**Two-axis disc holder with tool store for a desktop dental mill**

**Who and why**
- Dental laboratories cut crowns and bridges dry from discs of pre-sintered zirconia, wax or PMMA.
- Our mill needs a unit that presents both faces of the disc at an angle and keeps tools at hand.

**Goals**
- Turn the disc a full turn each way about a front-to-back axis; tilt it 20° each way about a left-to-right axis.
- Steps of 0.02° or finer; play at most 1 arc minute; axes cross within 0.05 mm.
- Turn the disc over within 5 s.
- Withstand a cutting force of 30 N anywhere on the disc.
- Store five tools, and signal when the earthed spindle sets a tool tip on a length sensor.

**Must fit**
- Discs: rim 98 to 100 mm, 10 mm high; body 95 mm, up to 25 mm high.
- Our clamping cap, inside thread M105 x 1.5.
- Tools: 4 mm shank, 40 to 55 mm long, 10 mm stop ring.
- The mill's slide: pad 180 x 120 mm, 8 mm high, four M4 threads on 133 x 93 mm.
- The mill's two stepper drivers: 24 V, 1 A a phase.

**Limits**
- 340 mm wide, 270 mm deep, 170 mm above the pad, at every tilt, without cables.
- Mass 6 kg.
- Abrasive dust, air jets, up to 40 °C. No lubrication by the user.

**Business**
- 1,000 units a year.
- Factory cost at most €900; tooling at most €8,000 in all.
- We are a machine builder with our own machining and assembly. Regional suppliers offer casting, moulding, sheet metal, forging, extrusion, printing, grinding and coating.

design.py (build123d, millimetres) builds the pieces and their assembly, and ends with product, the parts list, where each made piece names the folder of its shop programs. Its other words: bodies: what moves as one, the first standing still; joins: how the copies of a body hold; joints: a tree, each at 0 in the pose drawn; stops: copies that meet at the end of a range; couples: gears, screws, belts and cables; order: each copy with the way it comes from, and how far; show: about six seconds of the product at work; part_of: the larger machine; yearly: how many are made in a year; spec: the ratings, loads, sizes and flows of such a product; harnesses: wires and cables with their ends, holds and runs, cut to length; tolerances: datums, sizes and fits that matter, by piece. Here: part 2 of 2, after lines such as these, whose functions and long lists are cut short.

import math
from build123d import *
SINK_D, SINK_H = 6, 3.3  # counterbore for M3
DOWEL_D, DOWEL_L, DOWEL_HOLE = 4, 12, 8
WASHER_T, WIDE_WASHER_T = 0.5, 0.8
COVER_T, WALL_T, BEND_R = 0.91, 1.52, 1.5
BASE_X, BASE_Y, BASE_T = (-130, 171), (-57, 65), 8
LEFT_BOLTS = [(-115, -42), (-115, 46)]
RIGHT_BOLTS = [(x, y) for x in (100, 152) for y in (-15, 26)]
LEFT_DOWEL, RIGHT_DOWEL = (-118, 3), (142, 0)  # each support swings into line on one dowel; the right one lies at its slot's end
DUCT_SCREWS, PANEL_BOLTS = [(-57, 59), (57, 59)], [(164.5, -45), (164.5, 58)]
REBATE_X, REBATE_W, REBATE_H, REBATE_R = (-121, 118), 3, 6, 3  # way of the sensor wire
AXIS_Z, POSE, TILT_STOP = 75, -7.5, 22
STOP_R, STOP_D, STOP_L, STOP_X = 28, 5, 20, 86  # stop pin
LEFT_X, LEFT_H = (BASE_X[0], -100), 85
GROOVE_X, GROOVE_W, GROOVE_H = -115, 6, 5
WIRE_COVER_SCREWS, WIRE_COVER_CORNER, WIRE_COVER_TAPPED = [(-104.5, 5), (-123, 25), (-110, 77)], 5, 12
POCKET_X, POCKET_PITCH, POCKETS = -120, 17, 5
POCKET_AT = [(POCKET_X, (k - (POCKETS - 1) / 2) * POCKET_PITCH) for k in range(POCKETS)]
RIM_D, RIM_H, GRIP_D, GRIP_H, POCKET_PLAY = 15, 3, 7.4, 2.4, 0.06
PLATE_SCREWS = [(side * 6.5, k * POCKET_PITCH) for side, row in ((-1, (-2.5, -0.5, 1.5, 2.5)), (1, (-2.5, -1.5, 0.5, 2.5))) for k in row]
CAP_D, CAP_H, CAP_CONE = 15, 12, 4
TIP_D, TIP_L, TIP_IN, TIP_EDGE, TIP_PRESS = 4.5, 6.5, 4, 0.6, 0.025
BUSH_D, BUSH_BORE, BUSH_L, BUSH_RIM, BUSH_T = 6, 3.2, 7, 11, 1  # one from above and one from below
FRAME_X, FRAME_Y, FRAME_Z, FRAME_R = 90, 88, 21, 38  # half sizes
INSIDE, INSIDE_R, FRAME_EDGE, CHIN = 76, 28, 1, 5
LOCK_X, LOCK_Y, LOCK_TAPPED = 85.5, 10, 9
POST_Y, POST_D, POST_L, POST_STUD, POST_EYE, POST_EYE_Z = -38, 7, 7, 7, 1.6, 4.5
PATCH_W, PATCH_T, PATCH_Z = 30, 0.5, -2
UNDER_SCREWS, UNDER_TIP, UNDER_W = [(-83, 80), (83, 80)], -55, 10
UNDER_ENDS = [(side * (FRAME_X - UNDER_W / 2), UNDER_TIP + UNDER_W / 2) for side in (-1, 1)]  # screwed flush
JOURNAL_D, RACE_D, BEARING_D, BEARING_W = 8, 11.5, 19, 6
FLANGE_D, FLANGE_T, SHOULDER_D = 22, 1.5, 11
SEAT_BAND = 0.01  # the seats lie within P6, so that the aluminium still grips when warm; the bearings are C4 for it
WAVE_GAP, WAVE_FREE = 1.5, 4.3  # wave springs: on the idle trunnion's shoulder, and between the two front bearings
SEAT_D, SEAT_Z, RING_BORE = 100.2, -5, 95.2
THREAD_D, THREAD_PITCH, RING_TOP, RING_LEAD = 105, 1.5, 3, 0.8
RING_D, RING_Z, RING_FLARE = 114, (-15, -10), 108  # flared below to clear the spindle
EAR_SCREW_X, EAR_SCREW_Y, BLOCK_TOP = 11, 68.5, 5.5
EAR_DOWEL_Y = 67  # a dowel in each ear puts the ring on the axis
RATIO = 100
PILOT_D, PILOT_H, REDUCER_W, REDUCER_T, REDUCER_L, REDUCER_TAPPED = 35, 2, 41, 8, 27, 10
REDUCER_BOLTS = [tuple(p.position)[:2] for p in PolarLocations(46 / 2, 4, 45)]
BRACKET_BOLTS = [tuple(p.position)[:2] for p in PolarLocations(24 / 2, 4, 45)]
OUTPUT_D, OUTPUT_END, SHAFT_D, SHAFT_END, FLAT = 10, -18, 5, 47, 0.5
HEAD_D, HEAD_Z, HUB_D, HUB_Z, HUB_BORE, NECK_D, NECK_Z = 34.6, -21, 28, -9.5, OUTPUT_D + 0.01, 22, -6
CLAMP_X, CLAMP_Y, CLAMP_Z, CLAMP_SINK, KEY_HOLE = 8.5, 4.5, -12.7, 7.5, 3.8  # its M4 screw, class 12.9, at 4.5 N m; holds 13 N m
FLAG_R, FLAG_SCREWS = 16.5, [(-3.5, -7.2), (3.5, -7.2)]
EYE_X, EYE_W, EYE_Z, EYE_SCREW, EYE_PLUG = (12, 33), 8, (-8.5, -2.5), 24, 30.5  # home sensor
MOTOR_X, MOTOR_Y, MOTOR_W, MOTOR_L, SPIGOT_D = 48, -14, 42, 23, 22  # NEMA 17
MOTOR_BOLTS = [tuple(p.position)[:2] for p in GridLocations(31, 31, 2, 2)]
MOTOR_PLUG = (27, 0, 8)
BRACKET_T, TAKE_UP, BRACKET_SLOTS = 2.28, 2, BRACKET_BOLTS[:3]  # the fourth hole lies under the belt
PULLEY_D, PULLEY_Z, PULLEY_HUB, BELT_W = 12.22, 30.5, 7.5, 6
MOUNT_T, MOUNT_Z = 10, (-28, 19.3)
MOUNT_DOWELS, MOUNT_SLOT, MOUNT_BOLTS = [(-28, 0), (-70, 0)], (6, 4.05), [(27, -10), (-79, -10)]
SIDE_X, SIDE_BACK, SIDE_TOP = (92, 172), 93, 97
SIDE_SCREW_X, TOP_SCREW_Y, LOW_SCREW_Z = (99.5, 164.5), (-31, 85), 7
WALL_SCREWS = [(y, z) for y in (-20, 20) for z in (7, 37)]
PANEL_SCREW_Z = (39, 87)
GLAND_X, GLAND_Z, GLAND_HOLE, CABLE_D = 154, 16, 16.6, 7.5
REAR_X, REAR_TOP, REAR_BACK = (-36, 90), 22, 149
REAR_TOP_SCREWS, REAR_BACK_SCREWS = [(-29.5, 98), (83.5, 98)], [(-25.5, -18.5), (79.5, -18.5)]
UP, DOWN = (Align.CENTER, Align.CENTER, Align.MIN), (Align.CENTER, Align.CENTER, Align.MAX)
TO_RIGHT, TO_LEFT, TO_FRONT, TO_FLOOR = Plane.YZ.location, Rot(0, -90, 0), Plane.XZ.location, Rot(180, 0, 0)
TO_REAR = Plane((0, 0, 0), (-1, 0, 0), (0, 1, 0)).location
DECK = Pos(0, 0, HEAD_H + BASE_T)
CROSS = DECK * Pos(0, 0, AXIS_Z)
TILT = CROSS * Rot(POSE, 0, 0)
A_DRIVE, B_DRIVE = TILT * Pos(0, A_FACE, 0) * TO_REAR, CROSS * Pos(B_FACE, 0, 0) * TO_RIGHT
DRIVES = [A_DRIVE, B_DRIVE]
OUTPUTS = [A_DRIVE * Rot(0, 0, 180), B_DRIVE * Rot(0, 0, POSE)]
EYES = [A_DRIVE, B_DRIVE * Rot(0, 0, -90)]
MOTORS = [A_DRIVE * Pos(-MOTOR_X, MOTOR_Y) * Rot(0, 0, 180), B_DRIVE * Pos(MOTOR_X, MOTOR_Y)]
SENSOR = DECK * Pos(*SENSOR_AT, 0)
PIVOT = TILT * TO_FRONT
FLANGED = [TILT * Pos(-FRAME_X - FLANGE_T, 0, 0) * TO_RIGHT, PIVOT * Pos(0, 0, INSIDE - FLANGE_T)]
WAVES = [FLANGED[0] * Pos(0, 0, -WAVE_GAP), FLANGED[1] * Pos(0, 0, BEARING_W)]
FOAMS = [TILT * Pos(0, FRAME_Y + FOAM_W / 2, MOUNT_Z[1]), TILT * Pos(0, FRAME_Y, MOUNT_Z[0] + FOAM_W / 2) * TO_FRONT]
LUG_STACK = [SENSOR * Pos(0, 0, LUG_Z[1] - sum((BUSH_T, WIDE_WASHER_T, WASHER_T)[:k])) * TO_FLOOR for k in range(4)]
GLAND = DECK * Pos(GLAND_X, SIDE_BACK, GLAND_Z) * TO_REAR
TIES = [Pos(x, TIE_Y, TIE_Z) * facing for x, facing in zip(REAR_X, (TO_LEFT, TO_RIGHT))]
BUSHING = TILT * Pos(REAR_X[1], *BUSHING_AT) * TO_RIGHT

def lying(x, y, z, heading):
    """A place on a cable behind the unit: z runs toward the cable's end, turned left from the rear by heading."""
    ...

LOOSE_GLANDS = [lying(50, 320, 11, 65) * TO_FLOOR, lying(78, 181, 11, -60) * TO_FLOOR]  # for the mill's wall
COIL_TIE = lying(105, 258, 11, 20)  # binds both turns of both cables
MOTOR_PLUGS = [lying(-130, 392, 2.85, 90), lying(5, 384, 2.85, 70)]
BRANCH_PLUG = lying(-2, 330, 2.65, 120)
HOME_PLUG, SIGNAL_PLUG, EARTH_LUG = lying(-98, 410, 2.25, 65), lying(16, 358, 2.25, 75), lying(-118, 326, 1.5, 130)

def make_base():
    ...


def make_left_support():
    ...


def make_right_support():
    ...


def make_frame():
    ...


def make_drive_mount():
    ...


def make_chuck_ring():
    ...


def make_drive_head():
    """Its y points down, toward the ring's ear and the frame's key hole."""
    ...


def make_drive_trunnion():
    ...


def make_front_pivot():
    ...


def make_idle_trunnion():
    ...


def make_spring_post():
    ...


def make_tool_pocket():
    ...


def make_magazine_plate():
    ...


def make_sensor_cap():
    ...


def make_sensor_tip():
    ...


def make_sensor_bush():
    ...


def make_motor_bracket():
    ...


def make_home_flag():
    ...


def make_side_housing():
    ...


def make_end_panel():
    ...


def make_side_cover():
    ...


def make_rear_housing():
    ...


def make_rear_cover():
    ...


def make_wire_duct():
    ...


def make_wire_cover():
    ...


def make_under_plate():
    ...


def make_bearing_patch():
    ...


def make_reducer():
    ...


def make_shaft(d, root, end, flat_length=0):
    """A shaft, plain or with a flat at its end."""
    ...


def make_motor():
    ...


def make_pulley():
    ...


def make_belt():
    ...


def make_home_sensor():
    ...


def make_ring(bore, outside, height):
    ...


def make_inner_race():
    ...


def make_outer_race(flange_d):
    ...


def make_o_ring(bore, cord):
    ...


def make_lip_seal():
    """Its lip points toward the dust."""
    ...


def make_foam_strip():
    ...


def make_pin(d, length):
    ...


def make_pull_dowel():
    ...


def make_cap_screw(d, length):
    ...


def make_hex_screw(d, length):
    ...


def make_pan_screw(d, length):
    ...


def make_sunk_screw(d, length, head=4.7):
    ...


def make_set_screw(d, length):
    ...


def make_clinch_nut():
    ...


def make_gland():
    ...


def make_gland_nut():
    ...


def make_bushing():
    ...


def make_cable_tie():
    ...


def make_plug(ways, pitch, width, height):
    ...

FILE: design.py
def make_earth_lug():
    with BuildPart() as lug:
        Cylinder(1.5, 6, align=UP)
        with BuildSketch(Plane.XZ), Locations((0, 9.5)):
            Circle(4)
            Circle(4.3 / 2, mode=Mode.SUBTRACT)
        extrude(amount=0.4, both=True)
    return lug.part


# Seats of screws and nuts
COVER_SEATS = [
    *[DECK * Pos(x, y, SIDE_TOP) for x in SIDE_SCREW_X for y in TOP_SCREW_Y],
    *[DECK * Pos(x, BASE_Y[0], LOW_SCREW_Z) * TO_FRONT for x in SIDE_SCREW_X],
    *[DECK * Pos(SIDE_SCREW_X[1], SIDE_BACK, z) * TO_REAR for z in PANEL_SCREW_Z],
    *[TILT * Pos(*p, REAR_TOP) for p in REAR_TOP_SCREWS],
    *[TILT * Pos(x, REAR_BACK, z) * TO_REAR for x, z in REAR_BACK_SCREWS],
    *[DECK * Pos(*p, COVER_T) for p in DUCT_SCREWS],
    *[DECK * Pos(x, BASE_Y[1] + COVER_T, z) * TO_REAR for x, z in WIRE_COVER_SCREWS]]
NUT_SEATS = [s * Pos(0, 0, -t - WALL_T) * TO_FLOOR for s, t in zip(COVER_SEATS, 6 * [COVER_T] + 2 * [WALL_T] + 4 * [COVER_T])]
NUTS_IN = {"Side housing-1": (1, 2, 5), "End panel-1": (3, 4, 6, 7, 8), "Rear housing-1": (9, 10, 11, 12)}
BRACKET_SEATS = [d * Pos(side * x, y, REDUCER_L + BRACKET_T) for d, side in zip(DRIVES, (-1, 1)) for x, y in BRACKET_SLOTS]
MOTOR_SEATS = [m * Pos(*p, REDUCER_L + BRACKET_T) for m in MOTORS for p in MOTOR_BOLTS]

if __name__ == "__main__":
    m3x6, m3x16, m3x25, m4x16 = (make_cap_screw(*size) for size in ((3, 6), (3, 16), (3, 25), (4, 16)))
    pan, flag_screw, sunk = make_pan_screw(3, 6), make_pan_screw(2.5, 5), make_sunk_screw(2.5, 6)
    washer, dowel, inner_race = make_ring(3.2, 7, WASHER_T), make_pin(DOWEL_D, DOWEL_L), make_inner_race()
    sleeve, grip, bracket, pulley = make_tool_pocket(), make_o_ring(3.5, 2), make_motor_bracket(), make_pulley()
    clinch_nut = make_clinch_nut()
    slant = math.degrees(math.atan2(MOTOR_Y, MOTOR_X))
    assembly = Compound(children=[
        DECK * make_base(),  # Base-1
        DECK * make_left_support(),  # Left support-1
        DECK * make_right_support(),  # Right support-1
        TILT * make_frame(),  # Frame-1
        TILT * make_chuck_ring(),  # Chuck ring-1
        PIVOT * make_front_pivot(),  # Front pivot-1
        OUTPUTS[0] * make_drive_head(),  # Drive head-1
        A_DRIVE * make_drive_mount(),  # Drive mount-1
        OUTPUTS[1] * make_drive_trunnion(),  # Drive trunnion-1
        CROSS * Pos(LEFT_X[1], 0, 0) * TO_RIGHT * make_idle_trunnion(),  # Idle trunnion-1
        TILT * Pos(-FRAME_X, POST_Y, 0) * TO_LEFT * make_spring_post(),  # Spring post-1
        TILT * Pos(-INSIDE, 0, PATCH_Z) * TO_RIGHT * make_bearing_patch(),  # Bearing patch-1
        TILT * Pos(0, 0, -FRAME_Z - WALL_T) * make_under_plate(),  # Under plate-1
        *[DECK * Pos(*p, LEFT_H - RIM_H) * sleeve for p in POCKET_AT],  # Tool pocket
        *[DECK * Pos(*p, LEFT_H - RIM_H + 1) * grip for p in POCKET_AT],  # Pocket grip
        DECK * Pos(POCKET_X, 0, LEFT_H) * make_magazine_plate(),  # Magazine plate-1
        *[p * make_sensor_bush() for p in (SENSOR * Pos(0, 0, LEFT_H), LUG_STACK[0])],  # Sensor bush
        SENSOR * Pos(0, 0, LEFT_H + BUSH_T) * make_sensor_cap(),  # Sensor cap-1
        SENSOR * Pos(0, 0, LEFT_H + BUSH_T + CAP_H - TIP_IN) * make_sensor_tip(),  # Sensor tip-1
        DECK * make_side_housing(),  # Side housing-1
        DECK * make_end_panel(),  # End panel-1
        DECK * make_side_cover(),  # Side cover-1
        TILT * make_rear_housing(),  # Rear housing-1
        TILT * make_rear_cover(),  # Rear cover-1
        DECK * make_wire_duct(),  # Wire duct-1
        DECK * Pos(0, BASE_Y[1] + COVER_T, 0) * TO_FRONT * make_wire_cover(),  # Wire cover-1
        *[d * Pos(0, 0, REDUCER_L + BRACKET_T / 2) * Rot(0, turn, 0) * bracket for d, turn in zip(DRIVES, (180, 0))],  # Motor bracket
        *[o * Pos(0, 0, NECK_Z) * make_home_flag() for o in OUTPUTS],  # Home flag
        *[e * make_home_sensor() for e in EYES],  # Home sensor
        *[d * make_reducer() for d in DRIVES],  # Reducer
        *[o * make_shaft(OUTPUT_D, 16 - PILOT_H, OUTPUT_END) for o in OUTPUTS],  # Reducer output
        *[d * make_shaft(SHAFT_D, REDUCER_L - 10, SHAFT_END, 16) for d in DRIVES],  # Reducer input
        *[m * make_motor() for m in MOTORS],  # Motor
        *[m * make_shaft(SHAFT_D, REDUCER_L - 20, SHAFT_END, 16) for m in MOTORS],  # Motor shaft
        *[p * Pos(0, 0, PULLEY_Z) * pulley for p in DRIVES + MOTORS],  # Pulley
        *[d * Pos(s * MOTOR_X / 2, MOTOR_Y / 2, PULLEY_Z + PULLEY_HUB + 0.5) * Rot(0, 0, s * slant) * make_belt() for d, s in zip(DRIVES, (-1, 1))],  # Belt
        *[f * make_outer_race(FLANGE_D) for f in FLANGED],  # Flanged bearing outer
        *[f * inner_race for f in FLANGED],  # Flanged bearing inner
        PIVOT * Pos(0, 0, FRAME_Y - BEARING_W) * make_outer_race(BEARING_D),  # Bearing outer-1
        PIVOT * Pos(0, 0, FRAME_Y - BEARING_W) * inner_race,  # Bearing inner-1
        *[w * make_ring(8.5, SHOULDER_D, WAVE_GAP) for w in WAVES],  # Wave washer
        *[d * make_lip_seal() for d in DRIVES],  # Dust seal
        *[f * make_foam_strip() for f in FOAMS],  # Foam strip
        CROSS * Pos(STOP_X, STOP_R, 0) * TO_RIGHT * make_pin(STOP_D, STOP_L),  # Stop pin-1
        *[A_DRIVE * Pos(*p, -MOUNT_T - DOWEL_L / 2) * dowel for p in MOUNT_DOWELS],  # Dowel
        DECK * Pos(*RIGHT_DOWEL, -DOWEL_L / 2) * dowel,  # Dowel-3
        TILT * Pos(0, EAR_DOWEL_Y, RING_Z[0]) * dowel,  # Dowel-4
        TILT * Pos(0, -EAR_DOWEL_Y, RING_Z[0]) * dowel,  # Dowel-5
        DECK * Pos(*LEFT_DOWEL, -DOWEL_L / 2) * make_pull_dowel(),  # Pull dowel-1
        *[DECK * Pos(*p, -BASE_T) * TO_FLOOR * m4x16 for p in RIGHT_BOLTS + LEFT_BOLTS],  # Base screw
        *[TILT * p * Pos(0, 0, BLOCK_TOP - SINK_H) * m3x16 for p in GridLocations(2 * EAR_SCREW_X, 2 * EAR_SCREW_Y, 2, 2)],  # Ring screw
        *[TILT * Pos(LOCK_X, y, FRAME_Z - SINK_H) * m3x16 for y in (-LOCK_Y, LOCK_Y)],  # Trunnion screw
        *[A_DRIVE * Pos(*p, REDUCER_T) * m3x25 for p in REDUCER_BOLTS],  # Rear reducer screw
        *[B_DRIVE * Pos(*p, REDUCER_T) * m3x16 for p in REDUCER_BOLTS],  # Side reducer screw
        *[A_DRIVE * Pos(*p, WALL_T) * m3x16 for p in MOUNT_BOLTS],  # Mount screw
        *[s * washer for s in BRACKET_SEATS],  # Bracket washer
        *[s * Pos(0, 0, WASHER_T) * m3x6 for s in BRACKET_SEATS],  # Bracket screw
        *[s * m3x6 for s in MOTOR_SEATS],  # Motor screw
        *[DECK * Pos(*p, WALL_T) * m3x6 for p in PANEL_BOLTS],  # Panel screw
        *[o * Pos(CLAMP_X, CLAMP_Y, CLAMP_Z) * TO_REAR * make_cap_screw(4, 12) for o in OUTPUTS],  # Clamp screw
        *[p * Pos(0, SHAFT_D / 2 - FLAT + 5, PULLEY_Z + PULLEY_HUB / 2) * TO_REAR * make_set_screw(3, 5) for p in DRIVES + MOTORS],  # Pulley set screw
        *[o * Pos(*p, NECK_Z + COVER_T) * flag_screw for o in OUTPUTS for p in FLAG_SCREWS],  # Flag screw
        *[e * Pos(EYE_SCREW, 0, EYE_Z[1]) * make_ring(2.7, 6, WASHER_T) for e in EYES],  # Home washer
        *[e * Pos(EYE_SCREW, 0, EYE_Z[1] + WASHER_T) * make_cap_screw(2.5, 12) for e in EYES],  # Home screw
        *[DECK * Pos(POCKET_X + x, y, LEFT_H + WALL_T) * sunk for x, y in PLATE_SCREWS],  # Magazine screw
        LUG_STACK[1] * make_ring(3.2, 9, WIDE_WASHER_T),  # Lug washer-1
        LUG_STACK[2] * washer,  # Spring washer-1
        LUG_STACK[3] * make_hex_screw(3, 25),  # Lug screw-1
        *[DECK * Pos(SIDE_X[0], *p) * TO_LEFT * pan for p in WALL_SCREWS],  # Wall screw
        *[TILT * Pos(*p, -FRAME_Z - WALL_T) * TO_FLOOR * pan for p in UNDER_SCREWS],  # Under screw
        *[TILT * p * sunk for p in TIES + [Pos(*p, -FRAME_Z - WALL_T) * TO_FLOOR for p in UNDER_ENDS]],  # Flush screw
        *[s * clinch_nut for s in NUT_SEATS],  # Clinch nut
        *[s * washer for s in COVER_SEATS],  # Cover washer
        *[s * Pos(0, 0, WASHER_T) * pan for s in COVER_SEATS],  # Cover screw
        *[g * make_gland() for g in [GLAND, *LOOSE_GLANDS]],  # Gland
        *[g * Pos(0, 0, -WALL_T) * make_gland_nut() for g in [GLAND, *LOOSE_GLANDS]],  # Gland nut
        MOTOR_PLUGS[0] * make_plug(4, 2.5, 12.3, 5.7),  # Motor plug-1
        MOTOR_PLUGS[1] * make_plug(5, 2.5, 14.8, 5.7),  # Tilt motor plug-1
        BRANCH_PLUG * make_plug(4, 2, 10, 5.3),  # Branch plug-1
        HOME_PLUG * make_plug(4, 2, 9.8, 4.5),  # Home plug-1
        SIGNAL_PLUG * make_plug(12, 2, 25.8, 4.5),  # Signal plug-1
        EARTH_LUG * make_earth_lug(),  # Earth lug-1
        BUSHING * make_bushing(),  # Cable bushing-1
        COIL_TIE * make_cable_tie(),  # Cable tie-1
    ])


def at(place, *point):
    return list((place * Pos(*point or (0, 0, 0))).position)


def way(place, *vector):
    return list(Vector(at(place, *vector or (0, 0, 1))) - place.position)


def copies(name, first, last):
    return [f"{name}-{k}" for k in range(first, last + 1)]


def put(names, place, travel=30, sign=1):
    """A step of assembly: the copies come along the z of a place."""
    return {"put": [names] if isinstance(names, str) else names, "from": way(place, 0, 0, sign), "travel": travel}


def group(name, first, *steps):
    return {"group": name, "steps": [{"put": [first]}, *steps]}


def with_nuts(sheet, place, travel):
    """Presses a sheet's clinch nuts in, and puts it; the shop presses them before it paints"""
    name = sheet[:-2].lower()
    return [group(name, sheet, *[put(f"Clinch nut-{k}", NUT_SEATS[k - 1], 5) for k in NUTS_IN[sheet]]), put(f"@{name}", place, travel)]


def cover_screws(first, last):
    return [put(copies(name, first, last), COVER_SEATS[first - 1], 10) for name in ("Cover washer", "Cover screw")]


def reducer_steps(k, shaft, screws, *more):
    """The shaft comes through its seal and the reducer from behind; the clamp is then tightened through its key hole."""
    out = OUTPUTS[k - 1]
    return [group(f"shaft {k}", shaft, put(f"Clamp screw-{k}", out * TO_REAR), *more), put(f"@shaft {k}", out, sign=-1),
            put(f"Home flag-{k}", out), put(copies("Flag screw", 2 * k - 1, 2 * k), out),
            put([f"Reducer-{k}", f"Reducer output-{k}", f"Reducer input-{k}"], out), put(copies(screws, 1, 4), out),
            put(f"Pulley-{k}", out), put(f"Pulley set screw-{k}", DRIVES[k - 1] * TO_REAR)]


def motor_steps(k):
    drive, three, four = DRIVES[k - 1], (3 * k - 2, 3 * k), (4 * k - 3, 4 * k)
    return [group(f"motor {k}", f"Motor bracket-{k}", put([f"Motor-{k}", f"Motor shaft-{k}"], drive, sign=-1),
                  put(copies("Motor screw", *four), drive),
                  put(f"Pulley-{k + 2}", drive), put(f"Pulley set screw-{k + 2}", MOTORS[k - 1] * TO_REAR)),
            put(f"@motor {k}", drive * TO_REAR, 70),
            {"put": [f"Belt-{k}"], "in_place": "wound"},  # endless: looped over the flanges before the bracket is pushed home
            put(copies("Bracket washer", *three), drive), put(copies("Bracket screw", *three), drive)]


def hinge(name, on, moves, place, **more):
    return {"name": name, "type": "hinge", "on": on, "moves": moves, "at": at(place), "axis": way(place), **more}


def thread(male, d, pitch, start, end):
    return {"male": male, "d": d, "pitch": pitch, "from": list(start), "to": list(end)}


def made(material, finish, *names):
    return {name: {"folder": name.lower().replace(" ", "_"), "material": material, "finish": finish} for name in names}


def bought(what, *names, **more):
    return {name: {"bought": what, **more} for name in names}


def hold(by, place, *point):
    return {"by": by, "at": at(place, *point), "along": way(place)}


def socket(on, by, place, row):
    return {"on": on, "by": by, "at": at(place), "out": way(place), "row": way(place, *row), "fitted_in_place": True}


def free_end(drawn, by, place):
    return {"drawn": drawn} | socket(drawn, by, place * TO_FLOOR, (1, 0, 0))


def tied(side):
    """The two turns of a cable, one above the other in its half of the tie."""
    return {name: hold("Cable tie-1", COIL_TIE, side * CABLE_D / 2, up * CABLE_D / 2, 0) for name, up in (("over", 1), ("under", -1))}


def taped(on, point, along):
    return {"by": "tape", "on": on, "at": point, "along": along}


def harness(k, ends, holds, runs, more_cores, pin=1, links=()):
    """The cable of one axis. Each core is net, colour, amps, its pin in the drive and its pin toward the mill.

    Each motor phase is a twisted pair; the sensor cores lie under a screen of their own, and FG is the drain of the screens.
    """
    earth = MOTOR_SEATS[EARTH_SCREWS[k - 1] - 1]
    cores = list(enumerate([
        ("A+", "red", 1, "motor.1", "drive.1"), ("A-", "blue", 1, "motor.3", "drive.2"), ("B+", "green", 1, "motor.4", "drive.3"),
        ("B-", "yellow", 1, "motor.6", "drive.4"), ("+5V", "orange", 0.02, "home.1", f"signal.{pin}"), ("HOME", "grey", 0.01, "home.2", f"signal.{pin + 1}"),
        ("0V", "brown", 0.02, "home.3", f"signal.{pin + 2}"), *more_cores], 1))
    return {
        "name": f"Axis {'AB'[k - 1]}", "after": "Earth lug-1",
        "ends": {"motor": socket(f"Motor-{k}", "JST PH 6", MOTORS[k - 1] * Pos(*MOTOR_PLUG) * TO_RIGHT, (1, 0, 0)),
                 "home": socket(f"Home sensor-{k}", "JST ZH 3", EYES[k - 1] * Pos(EYE_PLUG, 0, 2), (0, 1, 0)),
                 "bond": {"on": f"Motor screw-{EARTH_SCREWS[k - 1]}", "by": "ring M3", "at": at(earth),
                          "out": way(DRIVES[k - 1], 0, -1, 0), "row": way(earth)}, **ends},
        "holds": holds,
        "runs": runs,
        "cables": [{"kind": f"{len(cores)}x0.14 screened robot cable, twisted pairs, signals screened apart", "d": CABLE_D, "from": "inner", "to": "outer",
                    "cores": [[net, str(n), str(n), colour, amps] for n, (net, colour, amps, _, _) in cores]}],
        "wires": [[net, *pair, f"AWG26 {colour}", amps] for n, (net, colour, amps, near, far) in cores for pair in ((near, f"inner.{n}"), (f"outer.{n}", far))]
        + list(links),
    }


EARTH_SCREWS = (3, 7)
HARNESS_A = harness(
    1,
    {"inner": hold("strip", BUSHING, 0, 0, -16) | {"body": "frame"}, "outer": hold("strip", lying(-26, 360, 4, 62)),
     "drive": free_end("Motor plug-1", "JST XH 4", MOTOR_PLUGS[0]),
     "signal": free_end("Home plug-1", "JST PH 4", HOME_PLUG), "earth": free_end("Earth lug-1", "ring M4", EARTH_LUG)},
    {"exit": hold("Cable bushing-1", BUSHING, 0, 0, -2), "wall": hold("Gland-2", LOOSE_GLANDS[0], 0, 0, 9), **tied(1),
     "tape": taped("Motor-1", at(TILT, MOTOR_X - 8, 115, MOTOR_Y + MOTOR_W / 2 + 1.2), [1, 0, 0])},
    [["inner", 14, "exit", 250, at(TILT, 145, 165, -2), [135, 210, 36], "over", 330, [74, 288, 12], [34, 288, 12], [6, 250, 12], [16, 208, 7],
      [55, 192, 4], [96, 212, 4], "under", 78, "wall", 96, "outer"],
     ["inner", 57, at(TILT, 68, 125, 11), at(TILT, 81, 117, -6), "motor"], ["inner", 40, at(TILT, 70, 138, -8), "bond"],
     ["inner", 42, "tape", 112, at(TILT, 22, 116, -6), at(TILT, 0, 116, -24), at(TILT, -26, 114, -10), "home"],
     ["outer", 112, "drive"], ["outer", 89, "signal"], ["outer", 115, [-70, 368, 3], "earth"]],
    [("FG", "black", 0.01, "bond.1", "earth.1")])
# The signal plug also carries two jumpers, and a branch that passes a circuit of the mill through
HARNESS_B = harness(
    2,
    {"inner": hold("strip", GLAND, 0, 0, -20), "outer": hold("strip", lying(70, 338, 4, 45)),
     "drive": free_end("Tilt motor plug-1", "JST XH 5", MOTOR_PLUGS[1]),
     "signal": free_end("Signal plug-1", "JST PH 12", SIGNAL_PLUG), "branch": free_end("Branch plug-1", "JST PA 4", BRANCH_PLUG),
     "tool": {"on": "Lug screw-1", "by": "ring M3", "at": at(LUG_STACK[3]), "out": [1, 0, 0], "row": [0, 0, -1]}},
    {"exit": hold("Gland-1", GLAND, 0, 0, 9), "wall": hold("Gland-3", LOOSE_GLANDS[1], 0, 0, 9), **tied(-1),
     **{name: taped("Base-1", at(DECK, x, BASE_Y[1] - REBATE_W + 1, -REBATE_H / 2), [1, 0, 0]) for name, x in (("right", 88), ("middle", 0), ("left", -97))}},
    [["inner", 29, "exit", 166, [135, 185, 14], "over", 305, [84, 288, 14], [36, 295, 4], [-2, 255, 4], [2, 205, 4], [28, 174, 6], "wall",
      99, [104, 214, 11], "under", 90, "outer"],
     ["inner", 80, [140, 66, 34], [126, 84, 55], "motor"], ["inner", 32, "bond"], ["inner", 100, [140, 30, 40], "home"],
     ["inner", 82, [135, 58, 20], [108, 63.5, 12], "right", 89, "middle", 98, "left", 92, [GROOVE_X, 62.5, 18], [GROOVE_X, 62.5, 50], [-106, 59, 72], "tool"],
     ["outer", 82, "drive"], ["outer", 60, "signal"], ["signal", 60, [28, 350, 9], [22, 342, 12], "branch"]],
    [("TOOL", "violet", 0.01, "tool.1", "signal.6"), ("FG", "black", 0.01, "bond.1", "signal.7")],
    pin=3, links=[[f"AUX{n}", f"signal.{n + 7}", f"branch.{n}", "AWG26 blue", 0.02] for n in (1, 2, 3)])
JUMPERS = [
    {"name": f"Jumper {pin}-{pin + 1}", "after": "Earth lug-1",
     "ends": {end: {"on": "Signal plug-1", "by": "lead", "at": at(SIGNAL_PLUG, 2 * (n - 6.5), 0, 0), "out": way(SIGNAL_PLUG, n - pin - 0.5, 0, -1)}
              for n, end in enumerate("ab", pin)},
     "runs": [["a", 18, at(SIGNAL_PLUG, 2 * (pin - 6), 0, -8), "b"]], "wires": [[f"LINK{pin}", "a.1", "b.1", "AWG26 white", 0.01]]}
    for pin in (1, 11)]

REDUCER = "strain wave gear reducer size 11, 100:1, 5 Nm, preloaded output bearing"
MOTOR = "stepper motor NEMA 17 x 23, 1.8 deg, 24 V 1 A 6 W, 0.13 Nm"
CUT_N, SEAL_DRAG = 30, 100  # cutting force; N mm of a lip seal
STALL = 9  # N m at an axis whose motor stalls; a size 11 gear rated 5 bears 11 as a repeated peak
TILT_RANGE = [-TILT_STOP - POSE, TILT_STOP - POSE]

product = {
    "name": "Two-axis rotary unit for a dental mill",
    "yearly": 1000,
    "part_of": "dental milling machine",
    "pieces": {
        **made("aluminium 6061-T6", "grey anodised aluminium", "Base"),
        **made("aluminium 6061-T6", "aluminium", "Left support", "Right support", "Frame", "Drive mount", "Sensor cap"),
        **made("aluminium 5052-H32", "aluminium", "Magazine plate"),
        **made("stainless steel 303", "stainless steel", "Chuck ring", "Front pivot", "Drive head", "Drive trunnion", "Idle trunnion"),
        **made("stainless steel 304", "stainless steel", "Under plate"),
        **made("stainless steel 420", "stainless steel", "Sensor tip"),
        **made("free-cutting steel 11SMnPb30", "blackened steel", "Tool pocket", "Spring post"),
        **made("acetal (POM)", "white plastic", "Sensor bush"),
        **made("PET", "grey plastic", "Bearing patch"),
        **made("steel DC01", "black paint", "Side housing", "End panel", "Rear housing", "Wire duct"),
        **made("galvanised steel DX51D", "zinc steel", "Side cover", "Rear cover", "Wire cover", "Motor bracket", "Home flag"),
        **bought(REDUCER, "Reducer", material="steel", finish="steel", grams=125,
                 threads=[thread(False, 3, 0.5, (*p, REDUCER_L), (*p, REDUCER_L - 6)) for p in BRACKET_BOLTS]),
        **bought(REDUCER, "Reducer output", "Reducer input", material="steel", finish="steel"),
        **bought(MOTOR, "Motor", material="steel", finish="blackened steel", grams=125,
                 threads=[thread(False, 3, 0.5, (*p, REDUCER_L), (*p, REDUCER_L - 4.5)) for p in MOTOR_BOLTS]),
        **bought(MOTOR, "Motor shaft", material="steel", finish="steel"),
        **bought("timing pulley GT2, 20 teeth, bore 5", "Pulley", material="aluminium", finish="aluminium",
                 threads=[thread(False, 3, 0.5, (0, 8, PULLEY_HUB / 2), (0, SHAFT_D / 2 - FLAT, PULLEY_HUB / 2))]),
        **bought("timing belt GT2 140 x 6", "Belt", material="rubber", finish="black rubber"),
        **bought("slotted optical sensor 5 V 20 mA, gap 3", "Home sensor", material="PC", finish="black plastic", grams=2),
        **bought("flanged ball bearing F698-2RS C4", "Flanged bearing outer", "Flanged bearing inner", material="bearing steel 100Cr6", finish="steel"),
        **bought("sealed ball bearing 698-2RS C4", "Bearing outer", "Bearing inner", material="bearing steel 100Cr6", finish="steel"),
        **bought(f"crest-to-crest wave spring 8.5 x 11, free height {WAVE_FREE}, 20 N at {WAVE_GAP}, solid 0.8", "Wave washer",
                 material="spring steel", finish="blackened steel"),
        **bought("shaft lip seal G 30x37x4", "Dust seal", material="rubber NBR", finish="black rubber"),
        **bought("self-adhesive foam tape 5 x 2.5", "Foam strip", material="foam", finish="dark grey plastic"),
        **bought("ORING 3.5x2", "Pocket grip", material="rubber NBR"),
        **bought("hardened dowel pin ISO 8734 5x20", "Stop pin", material="bearing steel 100Cr6", finish="steel"),
        **bought("ISO2338 4x12", "Dowel"),
        **bought("dowel pin DIN 7979 4 m6 x 12 with pulling thread", "Pull dowel", material="steel", finish="steel"),
        **bought("ISO4762 M4x16", "Base screw", finish="zinc steel"),
        **bought("ISO4762 M3x25", "Rear reducer screw"),
        **bought("ISO4017 M3x25", "Lug screw"),
        **bought("ISO4762 M3x16", "Ring screw", "Trunnion screw", "Side reducer screw", "Mount screw", finish="zinc steel"),
        **bought("ISO4762 M3x6", "Bracket screw", "Motor screw", "Panel screw"),
        **bought("ISO4762 M2.5x12", "Home screw"),
        **bought("ISO4762 M4x12", "Clamp screw"),
        **bought("ISO4026 M3x5", "Pulley set screw"),
        **bought("ISO7045 M3x6", "Under screw", "Cover screw", finish="zinc steel"),
        **bought("ISO7045 M3x6", "Wall screw", finish="blackened steel"),
        **bought("ISO7045 M2.5x5", "Flag screw"),
        **bought("countersunk screw ISO 7046 M2.5x6", "Magazine screw", "Flush screw", material="steel", finish="zinc steel",
                 threads=[thread(True, 2.5, 0.45, (0, 0, -1.5), (0, 0, -6))]),
        **bought("ISO7089 M3", "Bracket washer", "Cover washer"),
        **bought("ISO7089 M2.5", "Home washer"),
        **bought("wide washer ISO 7093 M3", "Lug washer", material="steel", finish="zinc steel"),
        **bought("CLINCH M3", "Clinch nut"),
        **bought("DIN137 M3", "Spring washer"),
        **bought("GLAND M16", "Gland", finish="black plastic"),
        **bought("gland lock nut M16x1.5", "Gland nut", material="PA6", finish="black plastic", threads=[thread(False, 16, 1.5, (0, 0, 0), (0, 0, -4))]),
        **bought("JST XH 4 plug", "Motor plug", material="PA6", finish="white plastic"),
        **bought("JST XH 5 plug", "Tilt motor plug", material="PA6", finish="white plastic"),
        **bought("JST PA 4 plug", "Branch plug", material="PA6", finish="white plastic"),
        **bought("JST PH 4 plug", "Home plug", material="PA6", finish="white plastic"),
        **bought("JST PH 12 plug", "Signal plug", material="PA6", finish="white plastic"),

        **bought("ring terminal M4", "Earth lug", material="copper", finish="zinc steel"),
        **bought("cable tie 3.6 x 100", "Cable tie", material="PA6", finish="black plastic"),
        **bought("strain relief bushing for 7.5 mm cable", "Cable bushing", material="PA6", finish="black plastic"),
    },
    "bodies": {
        "base": ["Base-1"],
        "frame": ["Frame-1", "Drive mount-1", "Drive trunnion-1", "Spring post-1", "Bearing patch-1", "Under plate-1", "Rear housing-1",
                  "Rear cover-1", "Motor bracket-1", "Home sensor-1", "Home screw-1", "Reducer-1", "Motor-1", "Belt-1", "Cable bushing-1",
                  "Reducer output-2", "Home flag-2", "Dust seal-1", "Clamp screw-2", "Bearing outer-1", "Home washer-1", *copies("Flag screw", 3, 4),
                  *[c for name in ("Flanged bearing outer", "Dowel", "Trunnion screw", "Mount screw", "Under screw", "Foam strip") for c in copies(name, 1, 2)],
                  *[c for name in ("Rear reducer screw", "Flush screw", "Motor screw") for c in copies(name, 1, 4)],
                  *[c for name in ("Cover washer", "Cover screw", "Clinch nut") for c in copies(name, 9, 12)],
                  *copies("Bracket washer", 1, 3), *copies("Bracket screw", 1, 3)],
        "chuck": ["Chuck ring-1", "Front pivot-1", "Drive head-1", "Reducer output-1", "Home flag-1", "Clamp screw-1", "Dowel-4", "Dowel-5",
                  "Flanged bearing inner-2", "Bearing inner-1", "Wave washer-2", *copies("Ring screw", 1, 4), *copies("Flag screw", 1, 2)],
        **{f"{axis} input": [f"Reducer input-{k}", f"Pulley-{k}", f"Pulley set screw-{k}"] for k, axis in enumerate("AB", 1)},
        **{f"{axis} rotor": [f"Motor shaft-{k}", f"Pulley-{k + 2}", f"Pulley set screw-{k + 2}"] for k, axis in enumerate("AB", 1)},
    },
    "joins": [
        *[[c, "Frame-1", "press"] for c in ("Flanged bearing outer-1", "Flanged bearing outer-2", "Bearing outer-1", "Dowel-1", "Dowel-2", "Dust seal-1")],
        *[[c, "Right support-1", "press"] for c in ("Stop pin-1", "Dowel-3", "Dust seal-2")],
        *[[c, "Left support-1", "press"] for c in ("Idle trunnion-1", "Sensor bush-1", "Sensor bush-2", "Pull dowel-1")],
        ["Dowel-4", "Drive head-1", "press"], ["Dowel-5", "Front pivot-1", "press"],
        ["Drive head-1", "Reducer output-1", "clamp"], ["Drive trunnion-1", "Reducer output-2", "clamp"],
        *[[c, "Drive mount-1", "glue"] for c in copies("Foam strip", 1, 2)],
        *[[f"Clinch nut-{k}", sheet, "press"] for sheet, nuts in NUTS_IN.items() for k in nuts],
        ["Sensor tip-1", "Sensor cap-1", "press"], ["Bearing patch-1", "Frame-1", "glue"], ["Cable bushing-1", "Rear housing-1", "snap"],
    ],
    "joints": [
        hinge("tilt", "base", "frame", B_DRIVE, range=TILT_RANGE),
        hinge("turn", "frame", "chuck", A_DRIVE),  # no stop: the mill's control keeps it within a turn each way. Motor current holds both axes
        hinge("A input", "frame", "A input", A_DRIVE * Pos(0, 0, REDUCER_L)),
        hinge("B input", "base", "B input", B_DRIVE * Pos(0, 0, REDUCER_L)),
        hinge("A motor", "frame", "A rotor", MOTORS[0] * Pos(0, 0, REDUCER_L)),
        hinge("B motor", "base", "B rotor", MOTORS[1] * Pos(0, 0, REDUCER_L), range=sorted(-RATIO * a for a in TILT_RANGE)),
    ],
    "stops": [{"joint": "tilt", "at": a, "between": ["Frame-1", "Stop pin-1"]} for a in TILT_RANGE],
    "couples": [
        {"follows": "A input", "drive": "A motor", "between": ["Pulley-1", "Pulley-3"], "belt": "Belt-1"},
        {"follows": "B input", "drive": "B motor", "between": ["Pulley-2", "Pulley-4"], "belt": "Belt-2"},
        {"follows": "turn", "drive": "A input", "ratio": -1 / RATIO, "between": ["Reducer output-1", "Reducer input-1"]},
        {"follows": "tilt", "drive": "B input", "ratio": -1 / RATIO, "between": ["Reducer output-2", "Reducer input-2"]},
    ],
    "tolerances": {
        "Frame": {"features": [{"at": p, "size": [0, SEAT_BAND]} for p in ([0, BEARING_W - FRAME_Y, 0], [BEARING_W - FRAME_X, 0, 0])]},
        "Sensor cap": {"features": [{"at": [0, 0, CAP_H - TIP_IN / 2], "size": "H7"}]},
    },
    "harnesses": [HARNESS_A, HARNESS_B, *JUMPERS],
    "spec": {
        "size": [None, None, 119], "grams": 5000, "volts": 24, "watts": 12,
        "mates": [["Chuck ring-1", f"M{THREAD_D}x{THREAD_PITCH}"], ["Chuck ring-1", "dental disc 98"],
                  *[[f"Motor bracket-{k}", "NEMA 17 mount", at(m, 0, 0, REDUCER_L), way(m, 0, 0, -1)] for k, m in enumerate(MOTORS, 1)],
                  ["Frame-1", "housing seat 698", at(PIVOT, 0, 0, FRAME_Y), way(PIVOT)],
                  ["Front pivot-1", "shaft seat 698"], ["Idle trunnion-1", "shaft seat 698"], ["Tool pocket-1", "tool shank 4"],
                  ["Base-1", "holes 133 x 93"]],
        "work": [{"drive": drive, "by": "motor", "out": out, "travel": travel, "newtons": CUT_N * SEAT_D / 2 + SEAL_DRAG, "rated": 130}
                 for drive, out, travel in (("A motor", "turn", 360), ("B motor", "tilt", 40))],  # 100 and 11 turns of the motors
        "loads": [{"on": "Chuck ring-1", "newtons": CUT_N, "way": [0, 0, -1], "at": at(TILT, SEAT_D / 2, 0, SEAT_Z)},
                  {"joint": "turn", "newton_metres": STALL}, {"joint": "tilt", "newton_metres": STALL}, {"on": "Tool pocket-1", "newtons": 20}],
    },
    # Screws go in with threadlocker, but those of covers, home sensors (0.15 N m) and terminals (0.4 N m) dry
    "order": [
        {"put": ["Base-1"]},
        group("side drive", "Right support-1", put("Dowel-3", TO_FLOOR), put("Stop pin-1", TO_LEFT), put("Dust seal-2", TO_LEFT),
              *reducer_steps(2, "Drive trunnion-1", "Side reducer screw"),
              {"put": ["Home sensor-2"], "path": [[0, 0, -9], [20, 0, 0]]}, put("Home washer-2", B_DRIVE, 10), put("Home screw-2", B_DRIVE), *motor_steps(2),
              *with_nuts("Side housing-1", TO_LEFT, 110), put(copies("Wall screw", 1, 4), TO_LEFT), put("Gland-1", GLAND), put("Gland nut-1", GLAND, 10, -1)),
        group("gimbal", "Frame-1", *[put([f"Flanged bearing outer-{k}", f"Flanged bearing inner-{k}"], f, sign=-1) for k, f in enumerate(FLANGED, 1)],
              put("Wave washer-2", PIVOT), put(["Bearing outer-1", "Bearing inner-1"], PIVOT),  # pressed until the flat ram meets the frame
              group("pivot", "Front pivot-1", put("Dowel-5", TILT, sign=-1)), put("@pivot", A_DRIVE),
              put("Bearing patch-1", TO_RIGHT), put("Spring post-1", TO_LEFT),
              put("Dust seal-1", A_DRIVE), put(["Dowel-1", "Dowel-2"], A_DRIVE), put("Drive mount-1", A_DRIVE),
              *reducer_steps(1, "Drive head-1", "Rear reducer screw", put("Dowel-4", TILT, sign=-1)),
              put("Home sensor-1", TO_LEFT), put("Home washer-1", A_DRIVE, 10), put("Home screw-1", A_DRIVE),
              put("Chuck ring-1", TILT, sign=-1), put(copies("Ring screw", 1, 4), TILT),
              put("Under plate-1", TILT, sign=-1), put(copies("Under screw", 1, 2) + copies("Flush screw", 3, 4), TILT, sign=-1),
              *with_nuts("Rear housing-1", A_DRIVE, 70), put(copies("Mount screw", 1, 2), A_DRIVE),
              put("Flush screw-1", TO_LEFT), put("Flush screw-2", TO_RIGHT), *[put(f"Foam strip-{k}", f, 2) for k, f in enumerate(FOAMS, 1)],
              *motor_steps(1), put("Cable bushing-1", BUSHING)),  # it snaps in with its cable
        group("magazine", "Left support-1", put("Idle trunnion-1", TO_RIGHT), put("Wave washer-1", TO_RIGHT),
              put(copies("Pocket grip", 1, POCKETS), DECK), put(copies("Tool pocket", 1, POCKETS), DECK), put("Magazine plate-1", DECK),
              put(copies("Magazine screw", 1, 8), DECK), put("Sensor bush-1", DECK),
              group("probe", "Sensor cap-1", put("Sensor tip-1", DECK)), put("@probe", DECK),
              *[{"put": [c], "path": [[0, 0, -drop], [0, 20, 0]]}
                for c, drop in (("Sensor bush-2", BUSH_L + 1), ("Lug washer-1", 1), ("Spring washer-1", 1), ("Lug screw-1", 26))]),
        put("@side drive", DECK), put("@gimbal", TO_LEFT, 20), put(copies("Trunnion screw", 1, 2), TILT),
        put("@magazine", TO_LEFT), put("Pull dowel-1", TO_FLOOR),
        put(copies("Base screw", 1, 6), TO_FLOOR),  # started with their supports, and tightened only now that the frame has swung both into line
        *[step for k, g in enumerate(LOOSE_GLANDS, 2) for step in (put(f"Gland-{k}", DECK), put(f"Gland nut-{k}", g, sign=-1))],
        put(["Motor plug-1", "Tilt motor plug-1", "Home plug-1", "Signal plug-1", "Branch plug-1", "Cable tie-1", "Earth lug-1"], DECK),
        *with_nuts("End panel-1", TO_RIGHT, 45), put(copies("Panel screw", 1, 2), DECK, 110), *cover_screws(7, 8),
        put("Wire cover-1", TO_REAR), *cover_screws(15, 17), put("Wire duct-1", TO_REAR, 15), *cover_screws(13, 14),
        put("Rear cover-1", TILT, 50), *cover_screws(9, 10), *cover_screws(11, 12),
        put("Side cover-1", DECK, 100), *cover_screws(1, 4), *cover_screws(5, 6),
    ],
    "show": [
        {"move": {"B motor": -RATIO * (20 - POSE)}, "seconds": 1.2},
        {"move": {"B motor": RATIO * (20 + POSE)}, "seconds": 1.5},
        {"move": {"B motor": 0, "A motor": RATIO * 180}, "seconds": 2},
        {"move": {"A motor": RATIO * 360}, "seconds": 2},
    ],
}
